We survey pools, ponds and lakes for clients, and we build our own field equipment. We need a turtle-like swimming robot that rows with flippers, because propellers pick up weed and worry swimmers.

1. Build two a year.
2. Swim untethered at 0.2 m/s or more for 8 hours on a charge, steering and holding its depth by itself.
3. Work in fresh water down to 2 m, sealed to IP68.
4. Rise to the surface unaided if power fails. Afloat in calm water, it must get a satellite fix and reach our 2.4 GHz radio.
5. Weigh no more than 6 kg. Measure no more than 1.2 m across the limbs and 0.6 m long with the limbs in any position, to suit our vehicle racks.
6. Carry a camera that looks ahead and down, and the computer that runs our detection software: 85 x 56 mm, holes at 58 x 49 mm, 5 V, 5 W.
7. Carry 0.1 kg of our own instruments in the dry space. It must float the same with or without them.
8. A front limb driven against a wall at full power must not break or burn out. A rear limb must take a 20 N knock square on its blade.
9. Our crew must be able to change a damaged limb at the waterside with the hull shut, and reach the battery and electronics with hand tools.
10. Charge from our 15 V, 2 A adapters without opening the hull. A switch on the outside must cut every drive.

We have a general machine shop with welding, sheet metal and printing, and regular suppliers for castings, mouldings, rubber, plastics, circuit boards, plating and standard parts.

---

**What eight hours of rowing asks for**

I budget 16 W at cruise: 8.2 W for the two flapping drives, 1.5 W for the other four, and 6.3 W for computer, camera and sensors. Eight hours need 16 x 8 = 128 Wh. A 7.4 V, 20 Ah lithium-ion pack holds 148 Wh, and nine tenths of it last 8.3 hours.

At 2 m the water presses with 0.02 MPa, or about 240 N on a 125 mm hull end. It pushes the ends inward, so sealing matters more than strength.

A jammed front flipper sets the limb load. The drive stalls at 3.0 N m on 7.4 V, so about 3.4 N m on a full 8.4 V pack. At 288 mm from the flap axis that is 12 N. The pitch drive stalls as hard: at the tip, 72 mm off its axis, that is 47 N along the hull. The rear limb's 20 N comes from the brief.

**A hull that just floats**

A clear tube with a domed nose gives the camera and antennas a view. A split shell could look more like a turtle, but it has a long, uneven seal. A tube needs only round ones.

The tube is cast acrylic, 120 mm outside, 108 mm bore and 268 mm long. A 100 mm tube with the same wall would lose 0.93 litres, and its smaller dome about 0.16 more. The ballast and trim weight total only 0.73 kg, and the thinner tube saves 0.12 kg, so that robot would sink.

Each flange plugs into the tube on two 3 mm O-rings in a 2.5 mm gap, a squeeze of about 16% once they are stretched on. The rear cap has a face seal and six through-bolts. Acrylic crazes under lasting stress, so it holds no threads or inserts and is annealed after its last cut.

**Coming up, and being heard**

A drop weight would need a release that works after power fails. Instead the robot is trimmed 45 g light, so it rises as long as the hull is dry. Under way, the flippers' pitch holds it down against 0.045 x 9.81 = 0.44 N.

A mast would catch weed. Both antennas sit inside instead, with their tops 51 mm above the axis. Afloat with blades and paddles level, the top 3.7 mm of the tube is dry, a strip 42 mm wide. A wave covers it, so a fix needs calm water.

A 0.53 kg stainless ballast lies low and forward, with a 0.2 kg trim weight above it. A 100 g plate comes out when the instruments go in. Stick-on 5 g weights on the keel finish the trim. Stainless keeps the compass honest.

**Six drives, and no shaft through the hull**

Motors inside would need six moving shaft seals, any of which could flood the electronics. I put sealed servos outside, so no drive shaft pierces the hull.

A front flipper with one axis and a springy blade would be simpler, but it could not hold a chosen pitch, and depth control needs that. So each front limb flaps and pitches, and each rear paddle turns on one axis.

- Flap: the stroke runs from 45° up to 40° down in 1.1 s, or 77°/s against 300°/s unloaded. I estimate 0.6 N m rms against 0.96 rated.
- Pitch: it turns 70° in 0.4 s, or 175°/s. A 1 N load at the tip, 72 mm off the axis, asks 0.07 N m.
- Steer: the 20 N knock at the paddle's far edge, 91 mm off the axis, gives 1.8 N m against a 3.0 N m stall.

**Keeping blows off the servo shafts**

Hung on its servo alone, a front limb would bend the output shaft. A yoke of 3 mm aluminium therefore holds the shoulder at both ends, on the servo's horn and on an idler pin in an acetal bush. An 8 N edge knock at the tip gives 8 x 393 / 54 = 58 N at each leg. The flap servo's shaft still carries that load, but little bending. The 12 N load gives 12 x 315 / 200 = 19 MPa at the foot of the front leg. It also twists the web between that leg and the nearest screw. In 2 mm sheet the web would see 3 x 3,780 / (20 x 2²) = 142 MPa in shear, and it yields at about 110. It would then rely on the rail's pad behind it, and I won't stake the limb on that. In 3 mm sheet, where the web narrows to 14 mm at the screw, it sees 3,780 / (0.29 x 14 x 3²) = 103 MPa, with the handbook's factor of 0.29 for so narrow a strip. This is still close to yielding, and it leaves out the screw's 4.5 mm hole. The web must be worked out there, and thickened if it falls short; then the jammed flipper must show that it springs back.

The pitch axis has its own aluminium block with two 12 x 21 x 5 mm ball bearings, 6.5 mm between centres. The 12 N load puts 12 x 254 / 6.5 = 469 N on the outer one. A pitch jam puts 47 x 364 / 6.5 = 2,632 N there, against a static rating of about 1,000 N, so that drive must be limited to 1.2 N m. A wider pair would run easier but would push the blade further out. The blade sits on a 12 mm aluminium spigot. A dowel turns it and one cross screw keeps it on.

Each paddle's aluminium stalk runs in an 18 mm acetal bush. A knock at the paddle's tip gives an edge pressure of 6 x 20 x 111 / (10 x 18²) = 4 MPa; with the bush's play I reckon on 6 MPa. Screw heads on the servo horn drive a slot in the stalk with some float, so the servo feels torque only.

**Blades that weigh little in water**

Front blades are 346 mm long and 98 mm at the widest. Solid nylon is close to water in density, so the blades hardly upset the trim. They twist nose-down towards the tip to suit the downstroke. On the upstroke the tip is poorly set, and 55° of pitch only partly makes up for it.

**Making two a year**

No mould pays at this number except a simple former for the dome. Clamps, rails, cradles, housings and blades are sintered nylon, which allows ledges, lead guides and stops in one piece. Accurate holes in the blades and rear housings are reamed afterwards. Acrylic rings and the cap are turned, then milled. Yokes are laser-cut and bent, bearing blocks milled and weights sawn from bar.

Servos, horns, hubs, bearings, seals, sockets, pack, computer and sensor modules are bought. The power and charger boards are our own.

**Leads that bend twelve hundred times an hour**

At 0.33 Hz a charge means about 10,000 strokes. The pitch lead is tied to the cradle and clipped under the rail. Only the 90 mm loop between the grips flexes, on a radius of 12 mm or more. That is under four times its thickness, so a bending rig must show its life before release. The flap lead hangs free between cradle and rail. All six servo leads end in screwed plugs on the rear cap.

**Opening it from behind**

The tray is built up outside on its rear disc, then bolted to the rear flange, and the cap closes it. The rails and bands are clamped round the tube, the nose is pressed in, and the tray slides in from aft. Keys on the rails set its roll. Latches then hold the nose, and the rear drives stop the cap from backing out. The shoulders and front blades follow.

To reach the battery, the crew opens the vent, undoes six plugs and four screws, slides off the rear drives and draws out the tray. A front blade comes off with one screw. A whole shoulder or rear drive comes off at its screws, cable ties and plugs, with the hull shut.

**Verdict on each need**

1. Two a year: met; only the dome needs a former.
2. Speed: to be tested. I estimate 0.9 N of thrust against 0.5 N of drag at 0.22 m/s. Endurance: 8.3 hours worked out, to be tested. Steering and holding depth: to be tested.
3. 2 m and IP68: to be tested, first by vacuum and then in water.
4. Surfacing: met once trimmed, 45 g light. Fix and radio: to be tested, in calm water only.
5. Mass: met, about 5 kg of 6. Width: met, 1.02 m of 1.2. Length: met, 0.52 m of 0.6 with the paddles turned aft.
6. Camera and computer: met; the camera looks 30° down, and the computer has its holes at 58 x 49 mm and a 5 V, 3 A supply.
7. Instruments: not met yet. The 100 g plate makes up for their weight, but they have no mounts or sockets of their own, and fore-and-aft trim needs checking for each set. The tray needs a bracket for them; its place has to be worked out from their sizes, so that they balance as the plate does.
8. Jammed front limb: not met in pitch until that drive is limited; in flap, to be tested. The yoke's web, at 103 MPa against about 110 before its screw hole is counted, is the first thing to watch. A stalled servo cuts its current after 8 s. Rear knock: to be tested; stalk, bush and servo torque have margin.
9. Limb change and access: met; one screw frees a front blade, two and a plug a rear drive.
10. Switch: met; it bears 25 A, and on a full pack six stalled drives draw 6 x 3.5 = 21 A and the electronics about 1 A. Charging through the closed hull: to be tested. At 2 A a flat pack needs 10 hours and then a taper, so it is an overnight charge. The charger's heat is the main doubt. It charges only while the pack's thermistor reads 0 to 40°C, and its chip cuts back the current when it runs hot itself.

Two more weak spots stay open. The centre of gravity hangs only about 5 mm below the centre of buoyancy, so the robot rights itself gently; if it rolls too far afloat, some ballast must move outside onto the keel, as the bar already lies deep in the bore. The pitch bearings run in lake water and depend on their grease; they need seals and a set time for regreasing. The trim holds for fresh water only, as the brief asks.

The model that follows is still without the instruments' bracket, the pitch drives' limit and the pitch bearings' seals. Next:

1. Limit the pitch drives, seal their bearings and work out the yoke at its screw hole, then jam a flipper on a full battery. Release waits for this.
2. Measure the charger's heat over a whole charge in the shut hull, and run the pitch lead on a bending rig. Release waits for both of these too.
3. Find the instruments their place. Only the tray's parts wait for it.

design.py (build123d, millimetres) builds the pieces and their assembly, and ends with product, the parts list, where each made piece names the folder of its shop programs. Its other words: bodies: what moves as one, the first standing still; joins: how the copies of a body hold; joints: a tree, each at 0 in the pose drawn; cables: drawn only; order: each copy with the way it comes from, and how far; show: about six seconds of the product at work; yearly: how many are made in a year; spec: the ratings, loads, sizes and flows of such a product; drives: what moves each axis; tools: tool points with their payload; balances: it walks, flies, swims or balances. Part 1 of 3:

FILE: design.py
"""Turtle-like swimming robot: a clear hull, two rowing flippers of two axes each, two steering paddles."""
import functools
import math

from build123d import *


# ---------------------------------------------------------------- pose
HULL_Z = 65                      # height of the hull's axis; x = 0 is at the dome's rim
FLAP = 45
PITCH = {"right": 10, "left": -10}     # leading edge up
STEER = {"right": 20, "left": 40}      # the paddle's lobe, from upright toward aft
FLAP_RANGE, PITCH_RANGE, STEER_RANGE = (-45, 50), (-40, 80), (10, 135)
FLAP_STOP = 53                   # the cradle's heel meets the rail here, while the pitch servo and its lead are still clear of the yoke

# The blade is twisted nose-down, so it pitches about +20. At 0.33 Hz this stroke gives about 0.9 N against 0.5 N of drag at 0.22 m/s,
# and asks 0.6 N m (rms) of each flap servo
STROKE, DOWN_PITCH, UP_PITCH, LEVEL, BRAKE = (45, -40), -15, 55, 90, 20

# ---------------------------------------------------------------- fasteners
# Screws in the limbs that go into metal are set with medium threadlocker; none goes near the acrylic.
CLEAR = {2: 2.4, 2.5: 2.9, 3: 3.4, 4: 4.5}
INSERT_D = {3: 4, 4: 5}
INSERT_L, LONG_INSERT_L = {3: 4, 4: 6}, 6
WASHER_D, WASHER_T, SUNK_D, SUNK_M4_D = 7, 0.5, 6.8, 9
PILOT = {2.2: 1.9, 2.9: 2.5}
CHAMFER, LEAD_IN = 0.5, 0.3

# ---------------------------------------------------------------- hull
# The acrylic pieces are annealed at 80 C after their last cut. They hold no insert and no thread: every screw passes through a clearance hole.
TUBE_D, TUBE_BORE, TUBE_L = 120, 108, 268
LAND_D, LAND_L, TUBE_LEAD_IN = 110, 21, (3, 1)                       # bored for the seals
TUBE_FRONT = -7
TUBE_REAR = TUBE_FRONT - TUBE_L
RIM_D, FLANGE_BORE, PLUG_D, PLUG_L, PLUG_CHAMFER = 125, 90, 109.7, 20, 1
FRONT_LIP, REAR_LIP = 6, 8
PRY_W, PRY_DEPTH, PRY_R, PRY_CORNER = 12, 2, 56.5, 2                 # two notches under each lip take a flat lever
FRONT_PRY, REAR_PRY = 90, 60                                         # their angle from level
NOTCH_W, NOTCH_Y, NOTCH_CORNER = 22.4, 57.5, 2                       # in the rims of rear flange and cap, for the rails' keys
TRAY_BORE, TRAY_BORE_L = 74, 8                                       # the rear plug ends in an inner ring, on the dry side, to which the tray is bolted
GROOVE_ROOT, GROOVE_W, GROOVES = 105, 4, (4, 11.5)                   # grooves from the lip
SEAL_BORE, SEAL_CORD = 104, 3                                        # O-ring 104 x 3, drawn stretched onto the root; squeezed 16%
FACE_SEAL_BORE, FACE_SEAL_CORD, FACE_GROOVE_W, FACE_GROOVE_DEPTH = 98, 2, 2.8, 1.6
DOME_R, DOME_WALL, DOME_SINK, DOME_BLEND = 55.5, 3, 2, 1.5           # the sphere's centre lies DOME_SINK behind the rim's face
CAP_T, CAP_SCREW_R, CAP_SCREW_ANGLES = 12, 58.5, (30, 90, 150)       # three opposite pairs of through-bolts, outside the face seal
NUT_PLATE, NUT_PLAY, NUT_CORNER = (6, 10, 3), 0.1, 2.5               # each lies in a pocket under the lip, whose back wall keeps it from turning
NUT_POCKET_R, NUT_POCKET_W, NUT_POCKET_DEPTH = CAP_SCREW_R - NUT_PLATE[0] / 2 - NUT_PLAY, NUT_PLATE[1] + 2 * NUT_CORNER, NUT_PLATE[2] + 0.3
CAP_PILOT_D, CAP_PILOT_L = 89.8, 2
CAP_TURNS = [a + half for half in (0, 180) for a in CAP_SCREW_ANGLES]
CAP_SCREWS = [(CAP_SCREW_R * math.cos(math.radians(a)), CAP_SCREW_R * math.sin(math.radians(a))) for a in CAP_TURNS]
CAP_SEAT = TUBE_REAR - REAR_LIP
CAP_INSIDE = CAP_SEAT + CAP_PILOT_L
CAP_OUTSIDE = CAP_INSIDE - CAP_T
PORT_D, SWITCH_HOLE = 10.2, 12.2                                     # for M10 bulkhead fittings and an M12 switch
FITTING_THREAD, FITTING_GROOVE, SWITCH_BUSH = 19, 1.15, 19
FITTING_HEAD, SOCKET_D, SOCKET_L = 6, 8, 7                           # the sockets' noses have the M8 x 1 thread of IEC 61076-2-104
LEAD_PLUG_D, LEAD_PLUG_L = 11, 20
# What a hand works, but for the switch, stands on one circle, above and below the steering servos
PORT_R, PORT_STEP = 35, 36
PITCH_PORT, FLAP_PORT, STEER_PORT, CHARGE_PORT, VENT_PORT = ((PORT_R * math.cos(math.radians(k * PORT_STEP)), PORT_R * math.sin(math.radians(k * PORT_STEP))) for k in (-2, -1, 1, 2, 3))
LEAD_PORTS = [(side * y, z) for side in (-1, 1) for y, z in (FLAP_PORT, PITCH_PORT, STEER_PORT)]
SENSOR_PORT, SWITCH_PORT = (-22, 0), (0, 0)
PORTS = [*LEAD_PORTS, VENT_PORT, SENSOR_PORT, CHARGE_PORT]
TRAY_SCREW_R, TRAY_BOSS_D, TRAY_BOSS_L = 41, 8, 4                    # unevenly spaced, so that the tray fits one way only
TRAY_SCREWS = [(TRAY_SCREW_R * math.cos(math.radians(a)), TRAY_SCREW_R * math.sin(math.radians(a))) for a in (45, 135, 220, 320)]

# ---------------------------------------------------------------- frame
BAND_X, BAND_W, BAND_R, BAND_BORE_R, LUG_T = (-43, -260), 20, 65, 61.3, 4
LUG_GAP, LUG_HEEL = 1, 2.5                                           # a lug stands on its heel, so its screw draws the band tight on any tube from 119 to 121
LUG_TOP = LUG_GAP + LUG_T
LINER_T, LINER_W, LINER_ANGLE = 1.5, 18, 150                         # solid EPDM, 40 Shore A
RAIL_IN, RAIL_OUT, RAIL_H, RAIL_FRONT, RAIL_REAR, RAIL_EDGE = 63, 75, 22, 2.4, -299, 1
BAND_SCREW_Y = 70
LAP_L, LAP_Y, LAP_H, LAP_SCREWS = 20, 69, 17, (-284, -294)
KEY_Y, KEY_LEAD_IN = 59, (3, 1.2)                                    # the rail's end keys the tray to the frame before the seals enter the tube
LATCH_Y, LATCH_W, LATCH_L, LATCH_T, LATCH_ANGLE = 69, 12, 21, 6, 50
PEG_D, PEG_L, PEG_R = 2.2, 2, 7.5                                    # a peg on the rail's end keeps the latch shut
CAP_PLAY = 0.8                                                       # takes up the lengths of rail and hull
TIE_X, TIE_W, TIE_T = (-185, -235), 3.5, 1                           # hold the leads to the rails
CLIP_X, CLIP_SCREW_Y, CLIP_REACH, CLIP_W, CLIP_T = -29, 79.5, 7.5, 8, 1     # a P-clip under the yoke's pad grips the fixed end of the pitch lead's loop

# ---------------------------------------------------------------- standard servo: output on z, bottom at z = 0
SERVO_L, SERVO_W, SERVO_AXIS, SERVO_SHOULDER, SERVO_TOP, SERVO_BOSS, SERVO_H = 40, 20.2, 10, 34, 36.5, 37.4, 41.7
SERVO_MID = SERVO_AXIS - SERVO_L / 2
TAB_L, TAB_Z, TAB_T, TAB_HOLE, TAB_PITCH = 54.4, 24.3, 2.4, 4.5, (49.5, 10)
TAB_HOLES = [(SERVO_MID + i * TAB_PITCH[0] / 2, j * TAB_PITCH[1] / 2) for i in (1, -1) for j in (1, -1)]
BOSS_D, TAB_SLOT, CASE_SCREW_INSET = 13, 2.4, 3
LEAD_Z, GROMMET_L, LEAD_D, CORE_D = 4, 5, 2.8, 1.3
SHEATH_D = 3.2                                                       # the pitch servo's lead: three fine-stranded cores in a black PUR sheath
SPLINE_D, SPLINE_ROOT, SPLINE_TEETH, SPLINE_L, SPLINE_PLAY = 5.9, 5.4, 25, 4, 0.04     # 25T servo spline
HORN_D, HORN_T, HORN_WEB, HORN_CIRCLE = 20, 3, 1.5, 14
HORN_HOLES = [(HORN_CIRCLE / 2 * x, HORN_CIRCLE / 2 * y) for x, y in ((1, 0), (0, 1), (-1, 0), (0, -1))]

# ---------------------------------------------------------------- shoulder: x along the hull, y across the blade, z along the span
PIVOT_Y, PAD_Y = 110, 83
YOKE_FRONT, YOKE_W, YOKE_H, YOKE_T, YOKE_BEND, YOKE_EYE, YOKE_SCREWS = -24, 57, 20, 3, 3, 7, 34
YOKE_PILOT = 6
YOKE_WAIST, WAIST_X, WAIST_H = 3, (-YOKE_W / 2, 19), 7               # web and pad are cut back where the pitch servo swings past
SPARE_HOLE_D = 2.5
SPARE_HOLES = [(HORN_CIRCLE / 2 * math.cos(math.radians(a)), HORN_CIRCLE / 2 * math.sin(math.radians(a))) for a in range(45, 360, 90)]
HEEL_T, HEEL_L = 4, 6
YOKE_REAR = YOKE_FRONT - YOKE_W
YOKE_MID = YOKE_FRONT - YOKE_W / 2
YOKE_LEG = PIVOT_Y - PAD_Y
FLAP_SERVO_X = YOKE_FRONT - YOKE_T - HORN_WEB - SERVO_H
FLAP_SCREWS = [(0, 26), (-6, 19)]                                    # in the flap servo's top face
END_SCREW = (-36.5, -6.5)                                            # in its end
FLAP_GROMMET_L = 2
BUSH_D, BUSH_BORE, BUSH_FLANGE, BUSH_FLANGE_T = 8, 6, 11, 1.2
PIN_D, PIN_HEAD, PIN_HEAD_T, PIN_SEAT, END_PLAY = 5.85, 10, 1.5, 1, 0.6 # the bush's bore closes by its press
BUSH_PRESS = 0.08                                                    # its flange is shut in between yoke and cradle
CRADLE_WALL, CRADLE_PLAY = 2, 0.2
# Ledges for the pitch servo, by the way that each looks along x: depth, and width of its rib. The rear one carries the flap torque
LEDGES, YOKE_ROOM = {1: (4, 6), -1: (12, 8)}, 12
CRADLE_BOSS_X = YOKE_REAR + YOKE_T + BUSH_FLANGE_T + END_PLAY
PIN_L = CRADLE_BOSS_X + PIN_SEAT - YOKE_REAR + END_PLAY
WINDOW_X, WINDOW_W = (-62, -44), 16
EYELET_X, EYELET_Y, EYELET_Z, EYELET_D, EYELET_L, EYELET_SLIT = -68, -15, 20, 8, 7, 1.6
PITCH_X, PITCH_Y, PITCH_SERVO_Z = -45, 23, -6.5
# A horn on the front ledge reaches over the yoke's leg. The pitch lead is tied to its saddle, so that no pull or bending reaches the servo's seal
SADDLE_X, SADDLE_W, SADDLE_T, SADDLE_LIP, SADDLE_WEB, SADDLE_TIE_X = (-29.5, -18.5), 4, 3, 1, 5.5, -21.5
SADDLE_Z, LOOP_X = PITCH_SERVO_Z + LEAD_Z + SHEATH_D / 2, 1.5
BLOCK_L, BLOCK_W, BLOCK_Z, BLOCK_T = 57, 24, 28, 10
POST_Z = PITCH_SERVO_Z + TAB_Z + TAB_T
POST_L, POST_W, POST_GAP, POST_THREAD, POST_DRILL = 7.7, 7, 4.4, 6.5, 8.5
BLOCK_POCKET, BLOCK_POCKET_R = (38, 18.6, 2.2), 2.5                  # clears the servo's gear cover
BLOCK_SCOOP_R, BLOCK_SCOOP_DEPTH = 5.5, 5
BLOCK_FRONT = SERVO_MID + BLOCK_L / 2
HEEL_X = PITCH_X + BLOCK_FRONT - BLOCK_L
BLOCK_HOLE_Z = BLOCK_Z + BLOCK_T / 2 + 0.5
END_HOLE_D, END_HOLE_Y, END_HOLE_DEPTH, END_HOLE_MOUTH = 3.3, 8.3, 3.5, 4.5
SMALL_HOLE_D, SMALL_HOLE_DEPTH, SIDE_HOLES_X, TOP_HOLE = 2.5, 2, (11.7, -17.5), (10.5, 9)
BEARING_BORE, BEARING_D, BEARING_W, BEARING_LAND = 12, 21, 5, 18.5   # two ball bearings 6801
SEAT_D, JOURNAL_D = BEARING_D - 0.01, BEARING_BORE - 0.01            # M7, and g6 so that the hub slides in by hand
BEARING_Z, BEARING_BOSS_D = 31.5, 23.6
SPACER_D, SPACER_L = BEARING_D - 0.15, 1.5                           # between the outer rings
BEARINGS = (BEARING_Z, BEARING_Z + BEARING_W + SPACER_L)
BEARING_TOP = BEARINGS[1] + BEARING_W
BLOCK_PILOT, RING_RELIEF = BOSS_D + 0.1, 0.4                         # centres the block on the servo's boss
HUB_Z = PITCH_SERVO_Z + SERVO_H - SPLINE_L
HUB_D, HUB_FLANGE_Z, ROOT_Z, HUB_HOLES, HUB_CIRCLE = 32, 43.5, 48, 8, 24
HUB_BORE, HUB_SCREW_Z, HUB_PILOT, HUB_PILOT_L = 6.2, 38.7, 8, 2.5
COLLAR_L, BLADE_NOSE = 4, 0.5
BLADE_Z = ROOT_Z + COLLAR_L
COLLAR_SCREWS = [(HUB_CIRCLE / 2 * x, HUB_CIRCLE / 2 * y) for x, y in ((1, 0), (0, 1), (-1, 0), (0, -1))]
SPIGOT_D, SPIGOT_L, SPIGOT_PLAY = 12, 13, 0.02                       # a push fit in the blade's reamed socket
DOWEL_D, DOWEL_L, DOWEL_R, DOWEL_ANGLE = 4, 10, 10.5, 45             # drives the pitch; it stands to the right or left, so only its own blade fits
DOWEL_AT = (DOWEL_R * math.cos(math.radians(DOWEL_ANGLE)), DOWEL_R * math.sin(math.radians(DOWEL_ANGLE)))
CROSS_Z, CROSS_ANGLE, CROSS_SEAT, CROSS_BORE = 58, 22, 10, 6         # the screw keeps the blade on its spigot
# Front blade: place along the span, middle of the chord (x, y), chord, thickness, twist.
BLADE = [(BLADE_Z, 0, 0, HUB_D - 1, HUB_D - 1, 25), (71, -1, 4, 52, 23, 19), (96, -3, 8, 73, 15, 12), (127, -5, 10, 89, 13, 6),
         (164, -5, 9, 98, 12, -1), (205, -2, 3, 97, 11, -9), (246, 0, -7, 90, 10, -17), (288, -2, -20, 81, 10, -28),
         (329, -7, -37, 68, 8, -38), (360, -13, -51, 51, 6, -45), (383, -19, -62, 33, 5, -52), (393, -22, -66, 20, 4, -56), (398, -23, -68, 5, 2, -58)]

# ---------------------------------------------------------------- rear drive
SPLAY, STEER_K = 65, 40          # the stalk's angle from straight aft, and its place along the housing
HOUSING_T, HOUSING_L, HOUSING_H, HOUSING_LIP, HOUSING_NOSE = 16, 81, 28, 5, 52
STEER_SERVO_Z = -HOUSING_T - TAB_Z - TAB_T
STEER_HORN_Z = STEER_SERVO_Z + SERVO_H
HORN_FACE_Z = STEER_HORN_Z + HORN_WEB
NECK_D, NECK_L, NECK_EDGE, HORN_ROOM = 29, 24, 1.5, HORN_D + 1
# The stalk turns in one long bush, which takes all its bending and end thrust: 6 MPa at the edges under the 20 N knock. Three screw heads in a row
# on the servo's horn drive a slot in the stalk's head. The slot floats on them by 0.15 a side, the knock moves it 0.1, so the servo's shaft gets torque alone.
STALK_HEAD_D, STALK_HEAD_T, SLOT_W, SLOT_DEPTH, HORN_GAP = 19, 5.5, 5.8, 3, 0.5
SLEEVE_D, SLEEVE_BORE, SLEEVE_L, SLEEVE_FLANGE, SLEEVE_FLANGE_T = 14, 10, 18, 18, 1.2
STALK_D, STALK_PLAY = SLEEVE_BORE - 0.1, 0.1                         # the bush's bore closes 0.04 by its press; end play at each end
STALK_Z = HORN_FACE_Z + HORN_GAP
SLEEVE_Z = STALK_Z + STALK_HEAD_T + STALK_PLAY
PADDLE_Z = SLEEVE_Z + SLEEVE_L + STALK_PLAY
TENON_D, TENON_L, STALK_PIN_D, STALK_PIN_L = 8, 16, 3, 16            # a push fit in the paddle's reamed root, with a cross pin
STALK_PIN_Z = PADDLE_Z + TENON_L / 2
PADDLE_SLANT = 30
# Rear paddle, across its slanted length: place, lower edge, upper edge, thickness.
PADDLE = [(-4, -12, 16, 18), (10, -20, 10, 18), (20, -27, 5, 18), (28, -32, 4, 16), (36, -35, 6, 14), (43, -38, 13, 11), (50, -40, 27, 8), (56, -41, 37, 7),
          (64, -42, 43, 7), (76, -41, 44, 7), (90, -38, 42, 6), (110, -32, 38, 6), (122, -27, 34, 5), (134, -17, 28, 4), (141, -9, 23, 3), (145, -1, 17, 2), (147, 5, 11, 1.5)]

# ---------------------------------------------------------------- tray and what it carries
# The tray clears the cast bore by 1.5 all round; the bored flanges carry both its ends.
DISC_D, DISC_T, DISC_EDGE, WINDOW_D, WINDOW_SILL = 105, 4, 1, 73, -29
GUIDE_D, GUIDE_T, GUIDE_L, GUIDE_LEAD_IN, GUIDE_ANGLE = FLANGE_BORE - 0.6, 3.5, 9, 2.5, 210
DECK_REAR = TUBE_REAR + PLUG_L + DISC_T
DECK_FRONT = TUBE_FRONT - PLUG_L - 2 - DISC_T
DECK_W, DECK_T, DECK_NOTCH, DECK_SCREW_Y, BOSS_H = 102, 3, (16, 76), 46, 7
DECK_LEDGE = (10, 9, 10)
DECK_SCREWS = [(x, side * DECK_SCREW_Y) for x in (DECK_REAR + DECK_LEDGE[0] / 2, DECK_FRONT - DECK_LEDGE[0] / 2) for side in (-1, 1)]
BALLAST_Z, BALLAST_SCREW_Y, BALLAST_THREAD, BALLAST_DRILL = -35.5, 10, 10, 13
BALLAST_W, BALLAST_H, BALLAST_TOP, BALLAST_MITRE = 81, 20, -28, 45   # its sides are mitred, to lie deep in the bore
DECK_L = DECK_FRONT - DECK_REAR
# The ballast lies low and forward, so that the centre of mass hangs under the centre of buoyancy. It is stainless, for the compass's sake.
BALLAST_L, PILLAR_FLATS, PILLAR_STUD = 55, 7, 8
PILLAR_L = DECK_L - BALLAST_L
TRIM, TRIM_Z, TRIM_SCREW_Y = (13, 82, 24), -15.5, 25
PAYLOAD_T = 6.5                                                      # a plate of 100 g, which comes out when the instruments go in
# It is trimmed 45 g light, so that it comes up by itself. Afloat, with blades and paddles level, a strip of the crown 42 wide and 3.7 high is then dry
# from end to end, over both antennas. Under way the blades' pitch is biased to hold it down against those 0.45 N.
STRIP, STRIP_X = (57, 11.5, 3.2), -137                                # outside on the keel: 5 g pieces are added, moved or broken off until it floats so
BATTERY, BATTERY_X = (175, 73, 23), -143
FENCE_T, FENCE_H, FENCE_PLAY = 2, 10, 0.3                            # round the battery, under the deck
STRAP_X, STRAP_W, STRAP_T, STRAP_SLOT = (-195, -80), 15, 1, 2.5
BOARD, BOARD_X, BOARD_INSET = (86, 72, 1.6), -187, 4
BOARD_HOLES = [(i * (BOARD[0] / 2 - BOARD_INSET), j * (BOARD[1] / 2 - BOARD_INSET)) for i in (-1, 1) for j in (-1, 1)]
# Sockets on the power board.
SERVO_SOCKETS = [(x, side * 31) for side in (-1, 1) for x in (-27, -16, -5)]
BATTERY_SOCKET, SWITCH_SOCKET, XT60_H = (6, -12), (6, 12), 28        # ahead of the shelf, so that their plugs lift off
CHARGE_SOCKET, CONVERTER_SOCKET = (9, 29.5), (25, 31)
COMPUTER_SOCKET, INERTIAL_SOCKET, SENSOR_SOCKET, LEAK_SOCKET = (38, -11), (38, 11), (10, -31), (25, -31)
COMPUTER, COMPUTER_AT = (85, 56, 1.5), (-85, -12)
COMPUTER_HOLES = [(x, y) for x in (39, -19) for y in (-24.5, 24.5)]  # Raspberry Pi pattern, 58 x 49
CONVERTER, CONVERTER_AT, CONVERTER_HOLES = (43, 21, 1.6), (-121.5, 33), [(-18, -7), (18, 7)]
CHARGER, CHARGER_AT, CHARGER_INSET = (42, 31, 1.6), (-77.5, 32.5), (3.5, 6)     # it is its own heat sink, and lies turned about, with its coil away from the compass
CHARGER_HOLES = [(i * (CHARGER[0] / 2 - CHARGER_INSET[0]), j * (CHARGER[1] / 2 - CHARGER_INSET[1])) for i in (-1, 1) for j in (-1, 1)]
ADAPTER_SOCKET, OUTLET_SOCKET, THERMISTOR_SOCKET = (-15, 0), (16, 0), (-2, -9)
INERTIAL, INERTIAL_AT, INERTIAL_HOLES = (20, 17, 1.6), (-45.5, 33), [(-7, -5.5), (7, -5.5)]
PROBE, PROBE_Z = (24, 8, 2), -46
# Both antennas lie as high as the bore lets them pass. Surfaced, they look out through the dry crown down to 15 degrees above the horizon abeam.
RECEIVER, RADIO, ANTENNA_Z = (25, 25, 7), (12, 25, 3), 51
SHELF, RECEIVER_X, RADIO_X = (43, 28, 3), 0.5, 30                    # from the rear disc's face
SHELF_Z, RADIO_STEP = ANTENNA_Z - RECEIVER[2], RECEIVER[2] - RADIO[2]

# ---------------------------------------------------------------- camera
HOOD_X, HOOD_W, HOOD_Z, HOOD_WALL, HOOD_R, HOOD_BROW, CAMERA_TILT = (-24, 8), 38, (-34, -3), 2, 9, 6, 30
HOOD_SCREW, TONGUE = (-19, -20), (14, 10)
CAMERA, CAMERA_SCREW_Y, LENS_D, LENS_L = (20, 26, 6), 10, 12, 3      # inside the hood
HOOD_SLANT = (HOOD_Z[1] - HOOD_BROW - HOOD_Z[0]) / math.cos(math.radians(CAMERA_TILT))

LOW = (Align.CENTER, Align.CENTER, Align.MIN)
HIGH = (Align.CENTER, Align.CENTER, Align.MAX)


def block(x, y, z, mode=Mode.ADD):
    """A box between pairs of coordinates, in the part that is being built."""
    (x0, x1), (y0, y1), (z0, z1) = sorted(x), sorted(y), sorted(z)
    add(Solid.make_box(x1 - x0, y1 - y0, z1 - z0, Plane(origin=(x0, y0, z0))), mode=mode)


def rod(d, start, way, length, mode=Mode.ADD):
    """A cylinder from a point along a direction, in the part that is being built."""
    add(Solid.make_cylinder(d / 2, length, Plane(origin=start, z_dir=way)), mode=mode)


def hole(d, start, way, depth):
    rod(d, start, way, depth, Mode.SUBTRACT)


def socket(d, start, way, depth):
    """A hole with a lead-in at its mouth."""
    hole(d, start, way, depth)
    add(Solid.make_cone(d / 2 + LEAD_IN, d / 2, LEAD_IN, Plane(origin=start, z_dir=way)), mode=Mode.SUBTRACT)


def flare(x, y, z, way):
    """The lead-in round a rectangular pocket whose mouth lies at z and that runs along way."""
    rims = [outline([(x[0] - e, y[0] - e), (x[1] + e, y[0] - e), (x[1] + e, y[1] + e), (x[0] - e, y[1] + e)], Plane.XY.offset(z + way * (CHAMFER - e))) for e in (CHAMFER, 0)]
    loft(rims, mode=Mode.SUBTRACT)


def both(half):
    return (-half, half)


def outline(points, plane=Plane.XY):
    return plane * Face(Wire.make_polygon([(x, y, 0) for x, y in points]))


def turned(profile):
    """Revolves (radius, z) corners about Z, in the part that is being built."""
    revolve(outline(profile, Plane.XZ), Axis.Z)


def spline_points(play=0):
    radii = ((SPLINE_D + play) / 2, (SPLINE_ROOT + play) / 2)
    return [(radii[k % 2] * math.cos(k * math.pi / SPLINE_TEETH), radii[k % 2] * math.sin(k * math.pi / SPLINE_TEETH)) for k in range(2 * SPLINE_TEETH)]


def faired(rows, count):
    """Rows at even steps along the outline, on smooth curves through the given ones."""
    gaps = [math.hypot(b[0] - a[0], max(abs(v - u) for u, v in zip(a[1:4], b[1:4])) / 2) for a, b in zip(rows, rows[1:])]
    rates = [[(v - u) / h for u, v in zip(a, b)] for a, b, h in zip(rows, rows[1:], gaps)]
    slopes = [rates[0], *([(p * h + q * g) / (g + h) for p, q in zip(a, b)] for a, b, g, h in zip(rates, rates[1:], gaps, gaps[1:])), rates[-1]]
    out = []
    for i in range(count):
        run, k = i * sum(gaps) / (count - 1), 0
        while k < len(gaps) - 1 and run > gaps[k]:
            run, k = run - gaps[k], k + 1
        t, h = run / gaps[k], gaps[k]
        out.append([(1 + 2 * t) * (1 - t) ** 2 * a + t * (1 - t) ** 2 * h * p + t * t * (3 - 2 * t) * b + t * t * (t - 1) * h * q
                    for a, b, p, q in zip(rows[k], rows[k + 1], slopes[k], slopes[k + 1])])
    return out


def foil(chord, thick, nose, count=10):
    """A blade's section, its chord along X; nose makes it fuller in front and finer behind."""
    step, sides = math.pi / count, []
    for start in (0, math.pi):
        turns = [start + k * step for k in range(count + 1)]
        points = [Vector(chord / 2 * math.cos(t), thick / 2 * math.sin(t) * (1 + nose * math.cos(t))) for t in turns]
        ways = [Vector(lean, 1) * (step * thick / 2 * (math.cos(t) + nose)) for t, lean in zip((turns[0], turns[-1]), (0, 0.03) if start == 0 else (-0.03, 0))]
        sides.append(Edge.make_spline(points, ways, parameters=list(range(count + 1)), scale=False))
    return Face(Wire(sides))


# ================================================================ hull
def tube_mouth():
    """Lead-in, seal land and the ramp to the bore, from the tube's end inward."""
    along, across = TUBE_LEAD_IN
    return [(LAND_D / 2 + across, 0), (LAND_D / 2, along), (LAND_D / 2, LAND_L), (TUBE_BORE / 2, LAND_L + along)]


def make_tube():
    with BuildPart() as tube:
        turned([(TUBE_D / 2, 0), (TUBE_D / 2, TUBE_L), *[(r, TUBE_L - z) for r, z in tube_mouth()], *tube_mouth()[::-1]])
    return tube.part


def flange_profile(lip, bore):
    """The lip from z = 0, then the plug with its two seal grooves; bore is that of the plug's end."""
    plug, root, end = PLUG_D / 2, GROOVE_ROOT / 2, lip + PLUG_L
    grooves = [p for z in GROOVES for p in ((plug, lip + z), (root, lip + z), (root, lip + z + GROOVE_W), (plug, lip + z + GROOVE_W))]
    step = [(bore / 2, end - TRAY_BORE_L), (FLANGE_BORE / 2, end - TRAY_BORE_L)] if bore < FLANGE_BORE else []
    return [(FLANGE_BORE / 2, 0), (RIM_D / 2, 0), (RIM_D / 2, lip), (plug, lip), *grooves,
            (plug, end - 2 * PLUG_CHAMFER), (plug - PLUG_CHAMFER, end), (bore / 2 + CHAMFER, end), (bore / 2, end - CHAMFER), *step]


def notches(floor, width, corner, angle, z):
    """Two opposite notches in a rim, open outward, as a sketch at height z."""
    with BuildSketch(Plane.XY.offset(z)) as pair:
        with PolarLocations(floor, 2, angle):
            RectangleRounded(width, width, corner, align=(Align.MIN, Align.CENTER))
    return pair.sketch


def make_front_flange():
    with BuildPart() as flange:
        turned(flange_profile(FRONT_LIP, FLANGE_BORE))
        extrude(notches(PRY_R, PRY_W, PRY_CORNER, FRONT_PRY, FRONT_LIP), -PRY_DEPTH, mode=Mode.SUBTRACT)
    return flange.part


def make_rear_flange():
    seal_r = (FACE_SEAL_BORE + FACE_SEAL_CORD) / 2
    with BuildPart() as flange:
        turned(flange_profile(REAR_LIP, TRAY_BORE))
        with BuildSketch():
            Circle(seal_r + FACE_GROOVE_W / 2)
            Circle(seal_r - FACE_GROOVE_W / 2, mode=Mode.SUBTRACT)
        extrude(amount=FACE_GROOVE_DEPTH, mode=Mode.SUBTRACT)
        extrude(notches(NOTCH_Y, NOTCH_W, NOTCH_CORNER, 0, 0), REAR_LIP, mode=Mode.SUBTRACT)
        extrude(notches(PRY_R, PRY_W, PRY_CORNER, REAR_PRY, REAR_LIP), -PRY_DEPTH, mode=Mode.SUBTRACT)
        for angle in CAP_SCREW_ANGLES:
            extrude(notches(NUT_POCKET_R, NUT_POCKET_W, NUT_CORNER, angle, REAR_LIP), -NUT_POCKET_DEPTH, mode=Mode.SUBTRACT)
        for x, y in CAP_SCREWS:
            hole(CLEAR[3], (x, y, 0), (0, 0, 1), REAR_LIP)
        for x, y in TRAY_SCREWS:
            hole(CLEAR[3], (x, y, REAR_LIP + PLUG_L), (0, 0, -1), TRAY_BORE_L)
    return flange.part


def make_nut_plate():
    """Spreads a cap screw's pull over the flange's lip."""
    with BuildPart() as plate:
        Box(*NUT_PLATE)
        Hole(3 / 2)
    return plate.part


def dome_face(radius, level, blend, edge):
    """Half the section of a sphere that blends into a flat at level, out to edge and down below the rim."""
    centre = DOME_WALL - DOME_SINK
    rise = level + blend - centre
    foot = math.sqrt((radius + blend) ** 2 - rise ** 2)
    touch = (foot * radius / (radius + blend), centre + rise * radius / (radius + blend))
    with BuildSketch(Plane.XZ) as section:
        with BuildLine():
            RadiusArc((0, centre + radius), touch, radius)
            RadiusArc(touch, (foot, level), -blend)
            Polyline((foot, level), (edge, level), (edge, -DOME_WALL), (0, -DOME_WALL), (0, centre + radius))
        make_face()
    return section.sketch


def dome_former(edge):
    return dome_face(DOME_R - DOME_WALL, 0, DOME_BLEND + DOME_WALL, edge)


def make_dome():
    with BuildPart() as dome:
        revolve(dome_face(DOME_R, DOME_WALL, DOME_BLEND, RIM_D / 2), Axis.Z)
        revolve(dome_former(RIM_D), Axis.Z, mode=Mode.SUBTRACT)
    return dome.part


def make_rear_cap():
    with BuildPart() as cap:
        turned([(0, 0), (RIM_D / 2 - CHAMFER, 0), (RIM_D / 2, CHAMFER), (RIM_D / 2, CAP_T - CAP_PILOT_L), (CAP_PILOT_D / 2, CAP_T - CAP_PILOT_L),
                (CAP_PILOT_D / 2, CAP_T - CHAMFER), (CAP_PILOT_D / 2 - CHAMFER, CAP_T), (0, CAP_T)])
        for x, y in PORTS:
            socket(PORT_D, (x, y, 0), (0, 0, 1), CAP_T)
        hole(SWITCH_HOLE, (*SWITCH_PORT, 0), (0, 0, 1), CAP_T)
        for x, y in CAP_SCREWS:
            hole(CLEAR[3], (x, y, 0), (0, 0, 1), CAP_T)
        extrude(notches(NOTCH_Y, NOTCH_W, NOTCH_CORNER, 0, 0), CAP_T, mode=Mode.SUBTRACT)
    return cap.part


# ================================================================ frame
def make_band():
    with BuildPart() as band:
        with BuildSketch(Plane.YZ) as section:
            Circle(BAND_R)
            with Locations((0, (RAIL_H + LUG_TOP) / 2)):
                Rectangle(2 * RAIL_OUT, LUG_TOP)
            Circle(BAND_BORE_R, mode=Mode.SUBTRACT)
            with Locations((0, RAIL_H / 2)):
                Rectangle(3 * BAND_R, 2 * BAND_R, align=(Align.CENTER, Align.MAX), mode=Mode.SUBTRACT)
                Rectangle(2 * (RAIL_OUT - LUG_HEEL), 2 * LUG_GAP, mode=Mode.SUBTRACT)
            fillet([v for v in section.vertices() if abs(v.Y - RAIL_H / 2 - LUG_TOP) < 0.01], RAIL_EDGE)
        extrude(amount=BAND_W / 2, both=True)
        for y in both(BAND_SCREW_Y):
            hole(CLEAR[3], (0, y, RAIL_H / 2), (0, 0, 1), LUG_TOP)
    return band.part


def make_liner():
    with BuildPart() as liner:
        with BuildSketch(Plane.XZ.rotated((0, 0, 90 - LINER_ANGLE / 2))):
            with Locations((BAND_BORE_R - LINER_T / 2, 0)):
                Rectangle(LINER_T, LINER_W)
        revolve(axis=Axis.Z, revolution_arc=LINER_ANGLE)
    return liner.part


def make_rail():
    """The right rail; turned over, it is the left one."""
    with BuildPart() as rail:
        block((RAIL_REAR, RAIL_FRONT), (-RAIL_OUT, -RAIL_IN), both(RAIL_H / 2))
        fillet(rail.edges().filter_by(Axis.X).group_by(Axis.Y)[0], RAIL_EDGE)
        # The yoke's pad runs on aft as the stop for the cradle's heel.
        block((HEEL_X - HEEL_T - CHAMFER, YOKE_FRONT), (-PAD_Y, -RAIL_OUT), both(YOKE_H / 2))
        for z in both(YOKE_H / 2):
            corner = [(-PAD_Y, z), (YOKE_WAIST - PAD_Y, z), (-PAD_Y, z - math.copysign(YOKE_WAIST, z))]
            extrude(outline(corner, Plane.YZ.offset(YOKE_MID + WAIST_X[0])), WAIST_X[1] - WAIST_X[0], dir=(1, 0, 0), mode=Mode.SUBTRACT)
        add(Solid.make_cone(YOKE_PILOT / 2 - 0.1, YOKE_PILOT / 2 - 0.4, YOKE_T - 0.2, Plane(origin=(YOKE_MID, -PAD_Y, 0), z_dir=(0, -1, 0))))
        key = [(TUBE_REAR - CRADLE_PLAY, RAIL_H / 2), (RAIL_REAR + KEY_LEAD_IN[0], RAIL_H / 2), (RAIL_REAR, RAIL_H / 2 - KEY_LEAD_IN[1])]
        extrude(outline([*key, *[(x, -z) for x, z in key[::-1]]], Plane.XZ.offset(RAIL_IN)), RAIL_IN - KEY_Y, dir=(0, 1, 0))
        block((RAIL_REAR, RAIL_REAR + LAP_L), (-LAP_Y, -KEY_Y), both(LAP_H / 2), Mode.SUBTRACT)
        for angle in both(math.radians(LATCH_ANGLE)):
            add(Solid.make_cone(PEG_D / 2, PEG_D / 2 - 0.15, PEG_L, Plane(origin=(RAIL_FRONT, PEG_R * math.cos(angle) - LATCH_Y, PEG_R * math.sin(angle)), z_dir=(1, 0, 0))))
        for x in BAND_X:
            for way in both(1):
                socket(INSERT_D[3], (x, -BAND_SCREW_Y, way * RAIL_H / 2), (0, 0, -way), LONG_INSERT_L + 2)
        for x in both(YOKE_SCREWS / 2):
            socket(INSERT_D[4], (YOKE_MID + x, -PAD_Y, 0), (0, 1, 0), INSERT_L[4] + 2)
        socket(INSERT_D[3], (RAIL_FRONT, -LATCH_Y, 0), (-1, 0, 0), LONG_INSERT_L + 2)
        hole(PILOT[2.9], (CLIP_X, -CLIP_SCREW_Y, -YOKE_H / 2), (0, 0, 1), YOKE_H)
        with Locations(*[Plane(origin=(x, -RAIL_OUT, 0), z_dir=(0, -1, 0)) for x in LAP_SCREWS]):
            CounterSinkHole(CLEAR[3] / 2, SUNK_D / 2, RAIL_OUT - LAP_Y, 90)
    return rail.part


def make_latch():
    """Screwed down on its peg, it keeps the nose in the tube. Four turns of the hex key let it lift off the peg and swing aside."""
    hull_axis = (LATCH_Y * math.cos(math.radians(LATCH_ANGLE)), -LATCH_Y * math.sin(math.radians(LATCH_ANGLE)))
    with BuildPart() as latch:
        with BuildSketch() as plate:
            Rectangle(LATCH_L, LATCH_W, align=(Align.MIN, Align.CENTER))
            Circle(LATCH_W / 2)
            with Locations(hull_axis):
                Circle(DOME_R + DOME_BLEND, mode=Mode.SUBTRACT)
            fillet([v for v in plate.vertices() if v.X > LATCH_L - 0.01], 1.5)
            Circle(CLEAR[3] / 2, mode=Mode.SUBTRACT)
            with Locations((PEG_R, 0)):
                Circle(PEG_D / 2 + CRADLE_PLAY, mode=Mode.SUBTRACT)
        extrude(amount=LATCH_T)
    return latch.part


def make_yoke():
    """The web lies on z = 0; the horn's leg is at +x and the idler's at -x."""
    half, inner = YOKE_W / 2, YOKE_W / 2 - YOKE_T
    with BuildPart() as yoke:
        with BuildSketch(Plane.XZ) as section:
            Rectangle(YOKE_W, YOKE_LEG, align=(Align.CENTER, Align.MIN))
            fillet(section.vertices().group_by(Axis.Y)[0], YOKE_BEND + YOKE_T)
            with Locations((0, YOKE_T)):
                RectangleRounded(2 * inner, 2 * YOKE_LEG, YOKE_BEND, align=(Align.CENTER, Align.MIN), mode=Mode.SUBTRACT)
        extrude(amount=YOKE_H / 2, both=True)
        for way in both(1):
            rod(YOKE_H, (way * inner, 0, YOKE_LEG), (way, 0, 0), YOKE_T)
        hole(YOKE_EYE, (half, 0, YOKE_LEG), (-1, 0, 0), YOKE_T)
        for y, z in HORN_HOLES:
            hole(3.2, (half, y, YOKE_LEG + z), (-1, 0, 0), YOKE_T)
        for y, z in SPARE_HOLES:
            hole(SPARE_HOLE_D, (half, y, YOKE_LEG + z), (-1, 0, 0), YOKE_T)
        for side in both(1):
            block(WAIST_X, (side * YOKE_H / 2, side * (YOKE_H / 2 - YOKE_WAIST)), (0, WAIST_H), Mode.SUBTRACT)
        hole(YOKE_PILOT, (0, 0, 0), (0, 0, 1), YOKE_T)
        hole(BUSH_D, (-half, 0, YOKE_LEG), (1, 0, 0), YOKE_T)
        for x in both(YOKE_SCREWS / 2):
            hole(CLEAR[4], (x, 0, 0), (0, 0, 1), YOKE_T)
    return yoke.part


def make_bush():
    outer = (BUSH_D + BUSH_PRESS) / 2
    with BuildPart() as bush:
        turned([(BUSH_BORE / 2, 0), (BUSH_FLANGE / 2, 0), (BUSH_FLANGE / 2, BUSH_FLANGE_T), (outer, BUSH_FLANGE_T),
                (outer, BUSH_FLANGE_T + YOKE_T - 0.3), (outer - 0.3, BUSH_FLANGE_T + YOKE_T), (BUSH_BORE / 2, BUSH_FLANGE_T + YOKE_T)])
    return bush.part


def make_idler_pin():
    with BuildPart() as pin:
        turned([(1.6, -PIN_HEAD_T), (PIN_HEAD / 2, -PIN_HEAD_T), (PIN_HEAD / 2, 0), (PIN_D / 2, 0),
                (PIN_D / 2, PIN_L - 0.3), (PIN_D / 2 - 0.3, PIN_L), (1.6, PIN_L)])
    return pin.part


# ================================================================ shoulder
def make_right_cradle():
    """A sleeve round the flap servo, with two ledges for the pitch servo's tabs and a saddle for its lead."""
    room = SERVO_W / 2 + CRADLE_PLAY
    side, end = room + CRADLE_WALL, SERVO_L - SERVO_AXIS + CRADLE_PLAY
    top, bottom = FLAP_SERVO_X + SERVO_TOP, FLAP_SERVO_X - CRADLE_PLAY
    front, rear, ledge = top + CRADLE_WALL, bottom - CRADLE_WALL, PITCH_SERVO_Z + TAB_Z
    with BuildPart() as cradle:
        block((rear, front), both(side), (-SERVO_AXIS, end + CRADLE_WALL))
        fillet(cradle.edges().filter_by(Axis.X).group_by(Axis.Y)[0], 1.5)
        for way, (depth, rib) in LEDGES.items():
            inner, outer = (PITCH_X + SERVO_MID + way * size / 2 for size in (SERVO_L + 2 * CRADLE_PLAY, BLOCK_L))
            block((inner, outer), (side, PITCH_Y + SERVO_W / 2), (ledge - depth, ledge))
            with BuildSketch(Plane.YZ.offset(outer)):
                with Locations((side, BLOCK_Z - CRADLE_PLAY)):
                    Rectangle(rib, BLOCK_Z - CRADLE_PLAY - ledge + depth, align=(Align.MAX, Align.MAX))
                Circle(YOKE_ROOM, mode=Mode.SUBTRACT)
            extrude(amount=inner - outer - way * 4)
        (root, nose), back, under = SADDLE_X, SADDLE_Z + SADDLE_T, ledge - LEDGES[1][0]
        saddle = [(root, SADDLE_Z), (nose, SADDLE_Z), (nose, back + SADDLE_LIP), (nose - SADDLE_LIP, back + SADDLE_LIP), (nose - SADDLE_LIP, back), (root + SADDLE_WEB, back),
                  (root + SADDLE_WEB, back + SADDLE_LIP), (PITCH_X + BLOCK_FRONT, under), (root, under)]
        extrude(outline(saddle, Plane.XZ.offset(-PITCH_Y)), SADDLE_W / 2, both=True)
        # The heel lies flat on the rail's pad at the stop.
        sole = [Vector(0, YOKE_H / 2, -reach).rotate(Axis.X, FLAP_STOP) for reach in (YOKE_LEG, YOKE_LEG + HEEL_L)]
        heel = [(side, ledge), (side, ledge - LEDGES[-1][0]), *[(p.Y, p.Z) for p in sole], (PITCH_Y + SERVO_W / 2, ledge - LEDGES[-1][0]), (PITCH_Y + SERVO_W / 2, ledge)]
        extrude(outline(heel, Plane.YZ.offset(HEEL_X)), HEEL_T, dir=(-1, 0, 0))
        rod(BUSH_FLANGE + 1, (rear, 0, 0), (-1, 0, 0), rear - CRADLE_BOSS_X)
        rod(EYELET_D, (EYELET_X - EYELET_L / 2, EYELET_Y, EYELET_Z), (1, 0, 0), EYELET_L)
        corner = end + CRADLE_WALL
        extrude(outline([(front, corner), (top, corner), (front, end)], Plane.XZ), side, both=True, mode=Mode.SUBTRACT)
        # The servo's pocket, the slot for its output, the window, and room for the bearing block.
        block((bottom, top), both(room), (-SERVO_AXIS, end - CRADLE_PLAY), Mode.SUBTRACT)
        flare((bottom, top), both(room), -SERVO_AXIS, 1)
        hole(13.6, (top, 0, 0), (1, 0, 0), CRADLE_WALL)
        block((top, front), both(6.8), (-SERVO_AXIS, 0), Mode.SUBTRACT)
        block(WINDOW_X, both(WINDOW_W / 2), (end - CRADLE_PLAY, corner), Mode.SUBTRACT)
        block((rear, front), (room, side), (BLOCK_Z - CRADLE_PLAY, end + CRADLE_WALL), Mode.SUBTRACT)
        for y, z in FLAP_SCREWS:
            hole(CLEAR[2.5], (top, y, z), (1, 0, 0), CRADLE_WALL)
        hole(CLEAR[2.5], (*END_SCREW, corner), (0, 0, -1), CRADLE_WALL + CRADLE_PLAY)
        for x, y in TAB_HOLES:
            hole(CLEAR[3], (PITCH_X + x, PITCH_Y + y, ledge), (0, 0, -1), ledge)
        socket(PIN_D + 2 * CRADLE_PLAY, (CRADLE_BOSS_X, 0, 0), (1, 0, 0), PIN_SEAT)
        hole(INSERT_D[3], (CRADLE_BOSS_X, 0, 0), (1, 0, 0), bottom - CRADLE_BOSS_X)
        # The eyelet is slit, so that the lead is laid in core by core.
        hole(LEAD_D + 1.5, (EYELET_X - EYELET_L / 2, EYELET_Y, EYELET_Z), (1, 0, 0), EYELET_L)
        block((EYELET_X - EYELET_L, EYELET_X + EYELET_L), (EYELET_Y, EYELET_Y - EYELET_D), (EYELET_Z - EYELET_SLIT / 2, EYELET_Z + EYELET_SLIT / 2), Mode.SUBTRACT)
    return cradle.part


def make_left_cradle():
    with BuildPart() as cradle:
        add(make_right_cradle())
        mirror(about=Plane.XZ, mode=Mode.REPLACE)
    return cradle.part

def make_bearing_block():
    """Stands on the pitch servo's tabs, centred on its boss; its pair of bearings takes the blade's bending moment off the servo's shaft."""
    top = BLOCK_Z + BLOCK_T
    with BuildPart() as body:
        block((BLOCK_FRONT - BLOCK_L, BLOCK_FRONT), both(BLOCK_W / 2), (BLOCK_Z, top))
        for x, y in TAB_HOLES:
            way, side = math.copysign(1, x), math.copysign(1, y)
            end = SERVO_MID + way * BLOCK_L / 2
            block((end, end - way * POST_L), (side * POST_GAP / 2, side * (POST_GAP / 2 + POST_W)), (POST_Z, BLOCK_Z))
            hole(3, (x, y, POST_Z), (0, 0, 1), POST_THREAD)
            hole(2.5, (x, y, POST_Z), (0, 0, 1), POST_DRILL)
        with BuildSketch(Plane.XY.offset(BLOCK_Z)):
            with Locations((SERVO_MID, 0)):
                RectangleRounded(*BLOCK_POCKET[:2], BLOCK_POCKET_R)
        extrude(amount=BLOCK_POCKET[2], mode=Mode.SUBTRACT)
        rod(BEARING_BOSS_D, (0, 0, top), (0, 0, 1), BEARING_TOP - top)
        socket(BLOCK_PILOT, (0, 0, BLOCK_Z + BLOCK_POCKET[2]), (0, 0, 1), BLOCK_T)
        hole(BEARING_LAND, (0, 0, BEARING_Z), (0, 0, -1), RING_RELIEF)
        socket(SEAT_D, (0, 0, BEARING_TOP), (0, 0, -1), BEARING_TOP - BEARING_Z)
        hole(2 * BLOCK_SCOOP_R, (BLOCK_FRONT, 0, top), (0, 0, -1), BLOCK_SCOOP_DEPTH)
        for side in both(1):
            with Locations(Plane(origin=(BLOCK_FRONT, side * END_HOLE_Y, BLOCK_HOLE_Z), z_dir=(1, 0, 0))):
                CounterSinkHole(END_HOLE_D / 2, END_HOLE_MOUTH / 2, END_HOLE_DEPTH, 90)
            hole(SMALL_HOLE_D, (TOP_HOLE[0], side * TOP_HOLE[1], top), (0, 0, -1), SMALL_HOLE_DEPTH)
            for x in SIDE_HOLES_X:
                hole(SMALL_HOLE_D, (x, side * BLOCK_W / 2, BLOCK_HOLE_Z), (0, -side, 0), SMALL_HOLE_DEPTH)
    return body.part


def make_bearing_spacer():
    with BuildPart() as spacer:
        Cylinder(SPACER_D / 2, SPACER_L, align=LOW)
        Hole(BEARING_LAND / 2)
    return spacer.part


def spigot_profile():
    pilot, spigot, foot, end = (HUB_PILOT - SPIGOT_PLAY) / 2, (SPIGOT_D - SPIGOT_PLAY) / 2, ROOT_Z - HUB_PILOT_L, BLADE_Z + SPIGOT_L
    return [(pilot - CHAMFER, foot), (pilot, foot + CHAMFER), (pilot, ROOT_Z), (HUB_D / 2, ROOT_Z), (HUB_D / 2, BLADE_Z),
            (spigot, BLADE_Z), (spigot, end - CHAMFER), (spigot - CHAMFER, end)]


def make_blade_spigot():
    """The black collar under the blade: it is screwed to the hub's flange; its spigot takes the bending and its dowel the torque."""
    profile = spigot_profile()
    with BuildPart() as spigot:
        turned([(0, profile[0][1]), *profile, (0, profile[-1][1])])
        with Locations(*[(x, y, BLADE_Z) for x, y in COLLAR_SCREWS]):
            CounterSinkHole(CLEAR[3] / 2, SUNK_D / 2, COLLAR_L, 90)
        for y in both(DOWEL_AT[1]):
            hole(DOWEL_D, (DOWEL_AT[0], y, BLADE_Z), (0, 0, -1), COLLAR_L)
        hole(3, (0, -SPIGOT_D / 2, CROSS_Z), (0, 1, 0), SPIGOT_D)
    return spigot.part


def blade_sockets():
    """Diameter, mouth and depth of the right blade's two reamed holes."""
    return [(SPIGOT_D, Vector(0, 0, BLADE_Z), SPIGOT_L + 1), (DOWEL_D, Vector(*DOWEL_AT, BLADE_Z).rotate(Axis.Z, CROSS_ANGLE), DOWEL_L - COLLAR_L + 1)]


@functools.cache
def make_right_flipper():
    across = Vector(0, 1, 0).rotate(Axis.Z, CROSS_ANGLE)
    sections = [Pos(x, y, z) * Rot(0, 0, twist) * foil(chord, thick, BLADE_NOSE * (1 - thick / HUB_D))
                for z, x, y, chord, thick, twist in faired(BLADE, 40)]
    with BuildPart() as blade:
        loft(sections)
        for d, mouth, depth in blade_sockets():
            socket(d, mouth, (0, 0, 1), depth)
        hole(CLEAR[3], (0, 0, CROSS_Z), -across, HUB_D)
        hole(CROSS_BORE, Vector(0, 0, CROSS_Z) - across * CROSS_SEAT, -across, HUB_D)
    return blade.part


def make_left_flipper():
    with BuildPart() as blade:
        add(make_right_flipper())
        mirror(about=Plane.XZ, mode=Mode.REPLACE)
    return blade.part


# ================================================================ rear drive
STALK = Vector(-math.cos(math.radians(SPLAY)), -math.sin(math.radians(SPLAY)), 0)
INBOARD = Vector(STALK.Y, -STALK.X, 0)
STEER_PLANE = Plane(origin=Vector(RAIL_REAR, -RAIL_OUT, 0) + INBOARD * STEER_K, x_dir=-INBOARD, z_dir=STALK)


def make_rear_housing():
    """Laps the rail's end, stops the rear cap from backing out, frames the steering servo and carries the stalk in its neck; z is the stalk's axis."""
    def local(x, y):
        p = STEER_PLANE.to_local_coords(Vector(x, y, 0))
        return p.X, p.Z

    far, near, nose = STEER_K - HOUSING_L, SERVO_MID + TAB_L / 2 + 4, CAP_OUTSIDE - CAP_PLAY
    inward, seat, roof = Vector(STEER_PLANE.x_dir.Y, 0, STALK.Y), SLEEVE_Z + SLEEVE_FLANGE_T, STEER_SERVO_Z + SERVO_TOP + 1
    with BuildPart() as housing:
        with BuildSketch(Plane.XY.offset(-HOUSING_T - HOUSING_LIP)):
            with Locations(((far + near) / 2, 0)):
                RectangleRounded(near - far, HOUSING_H, 5)
        extrude(amount=HOUSING_T + HOUSING_LIP)
        fillet(housing.edges().group_by(Axis.Z)[-1], 2)
        arm = [local(RAIL_REAR, -KEY_Y), local(RAIL_REAR, -HOUSING_NOSE), (near - 2, -HOUSING_T), (near - 2, 0), local(RAIL_REAR, -RAIL_OUT)]
        extrude(outline(arm, Plane.XZ), RAIL_H / 2, both=True)
        tongue = [(RAIL_REAR, -LAP_Y), (RAIL_REAR + LAP_L - 1, -LAP_Y), (RAIL_REAR + LAP_L, 1 - LAP_Y), (RAIL_REAR + LAP_L, -KEY_Y - 1), (RAIL_REAR + LAP_L - 1, -KEY_Y),
                  (nose, -KEY_Y), (nose, -HOUSING_NOSE), (RAIL_REAR, -HOUSING_NOSE)]
        extrude(outline([local(x, y) for x, y in tongue], Plane.XZ), LAP_H / 2 - CRADLE_PLAY, both=True)
        rod(NECK_D, (0, 0, -HOUSING_T / 2), (0, 0, 1), NECK_L + HOUSING_T / 2)
        fillet(housing.edges().group_by(Axis.Z)[-1], NECK_EDGE)
        hole(HORN_ROOM, (0, 0, seat), (0, 0, -1), seat + HOUSING_T)
        socket(SLEEVE_D, (0, 0, seat), (0, 0, 1), NECK_L - seat)
        room = SERVO_W / 2 + CRADLE_PLAY
        block((far, near - 2), both(room), (-HOUSING_T - HOUSING_LIP, -HOUSING_T), Mode.SUBTRACT)
        window = (SERVO_AXIS - SERVO_L - CRADLE_PLAY, SERVO_AXIS + CRADLE_PLAY)
        block(window, both(room), (-HOUSING_T, roof), Mode.SUBTRACT)
        flare(window, both(room), -HOUSING_T, 1)
        block((SERVO_MID - TAB_L / 2, SERVO_MID + TAB_L / 2), both(1), (-HOUSING_T, -HOUSING_T + 3), Mode.SUBTRACT)
        for x, y in TAB_HOLES:
            socket(INSERT_D[4], (x, y, -HOUSING_T), (0, 0, 1), INSERT_L[4] + 1.5)
        for x in LAP_SCREWS:
            u, w = local(x, -LAP_Y)
            socket(INSERT_D[3], (u, 0, w), inward, LAP_Y - RAIL_IN)
    return housing.part


def sleeve_profile():
    """The bush's outside, from its flange."""
    outer = (SLEEVE_D + BUSH_PRESS) / 2
    return [(SLEEVE_FLANGE / 2, 0), (SLEEVE_FLANGE / 2, SLEEVE_FLANGE_T), (outer, SLEEVE_FLANGE_T), (outer, SLEEVE_L - LEAD_IN), (outer - LEAD_IN, SLEEVE_L)]


def make_stalk_bush():
    """Pressed in from the servo's side. The stalk's head runs on its flange, and the paddle's root on its far end."""
    with BuildPart() as bush:
        turned([(SLEEVE_BORE / 2, 0), *sleeve_profile(), (SLEEVE_BORE / 2, SLEEVE_L)])
    return bush.part


def stalk_profile():
    """Head, journal and tenon; the paddle seats on the journal's end."""
    head, journal, tenon, neck, end = STALK_HEAD_D / 2, STALK_D / 2, (TENON_D - SPIGOT_PLAY) / 2, STALK_Z + STALK_HEAD_T, PADDLE_Z + TENON_L
    return [(head, STALK_Z), (head, neck), (journal, neck), (journal, PADDLE_Z - LEAD_IN), (journal - LEAD_IN, PADDLE_Z),
            (tenon, PADDLE_Z), (tenon, end - CHAMFER), (tenon - CHAMFER, end)]


def make_stalk():
    profile = stalk_profile()
    with BuildPart() as stalk:
        turned([(0, STALK_Z), *profile, (0, profile[-1][1])])
        block(both(STALK_HEAD_D), both(SLOT_W / 2), (STALK_Z, STALK_Z + SLOT_DEPTH), Mode.SUBTRACT)
        hole(STALK_PIN_D, (-TENON_D / 2, 0, STALK_PIN_Z), (1, 0, 0), TENON_D)
    return stalk.part


def paddle_sockets():
    """Diameter, mouth, direction and depth of the paddle's two reamed holes: the cross pin's and the tenon's."""
    return [(STALK_PIN_D, (-STALK_PIN_L / 2, 0, STALK_PIN_Z), (1, 0, 0), STALK_PIN_L + 3), (TENON_D, (0, 0, PADDLE_Z), (0, 0, 1), TENON_L + 1)]


def make_paddle():
    """z is the stalk's axis, as in the housing; the blade lies in the YZ plane, swells round the stalk's tenon, and is the same from both sides."""
    lie = Rot(-PADDLE_SLANT, 0, 0)
    sections = [lie * Pos(0, (low + high) / 2, at) * Rot(0, 0, 90) * foil(high - low, thick, 0) for at, low, high, thick in faired(PADDLE, 28)]
    with BuildPart() as paddle:
        loft(sections)
        split(bisect_by=Plane.XY.offset(PADDLE_Z))
        hole(STALK_PIN_D, (-STALK_PIN_L, 0, STALK_PIN_Z), (1, 0, 0), 2 * STALK_PIN_L)
        socket(*paddle_sockets()[1])
    return paddle.part


# ================================================================ tray
def disc_features(way):
    """Ledges for the deck and holes for the ballast, on a disc whose inner face is z = 0 and looks along way."""
    length, width, height = DECK_LEDGE
    for side in both(1):
        block((side * (DECK_SCREW_Y - width / 2), side * (DECK_SCREW_Y + width / 2)), (-DECK_T - height, -DECK_T), (0, way * length))
        hole(PILOT[2.9], (side * DECK_SCREW_Y, -DECK_T, way * length / 2), (0, -1, 0), height - 2)
        hole(CLEAR[4], (side * BALLAST_SCREW_Y, BALLAST_Z, 0), (0, 0, -way), DISC_T)


def make_rear_disc():
    """Its shelf holds both antennas close under the tube's crown."""
    length, width, thick = SHELF
    with BuildPart() as disc:
        with BuildSketch():
            Circle(WINDOW_D / 2)
            with Locations((0, WINDOW_SILL)):
                Rectangle(DISC_D, DISC_D, align=(Align.CENTER, Align.MIN), mode=Mode.INTERSECT)
        window = extrude(amount=-DISC_T, mode=Mode.PRIVATE)
        Cylinder(DISC_D / 2, DISC_T, align=HIGH)
        add(window, mode=Mode.SUBTRACT)
        block(both(width / 2), (SHELF_Z - thick, SHELF_Z), (0, length))
        step = [(SHELF_Z, RADIO_X - RADIO_STEP), (SHELF_Z + RADIO_STEP, RADIO_X), (SHELF_Z + RADIO_STEP, length), (SHELF_Z, length)]
        extrude(outline(step, Plane.YZ), width / 2, both=True)
        disc_features(1)
        with Locations(*[Plane(origin=(x, BALLAST_Z, -DISC_T), z_dir=(0, 0, -1)) for x in both(BALLAST_SCREW_Y)]):
            CounterSinkHole(CLEAR[4] / 2, SUNK_M4_D / 2, DISC_T, 90)
        for x, y in TRAY_SCREWS:
            rod(TRAY_BOSS_D, (x, y, 0), (0, 0, 1), TRAY_BOSS_L)
            socket(INSERT_D[3], (x, y, -DISC_T), (0, 0, 1), DISC_T + TRAY_BOSS_L)
    return disc.part
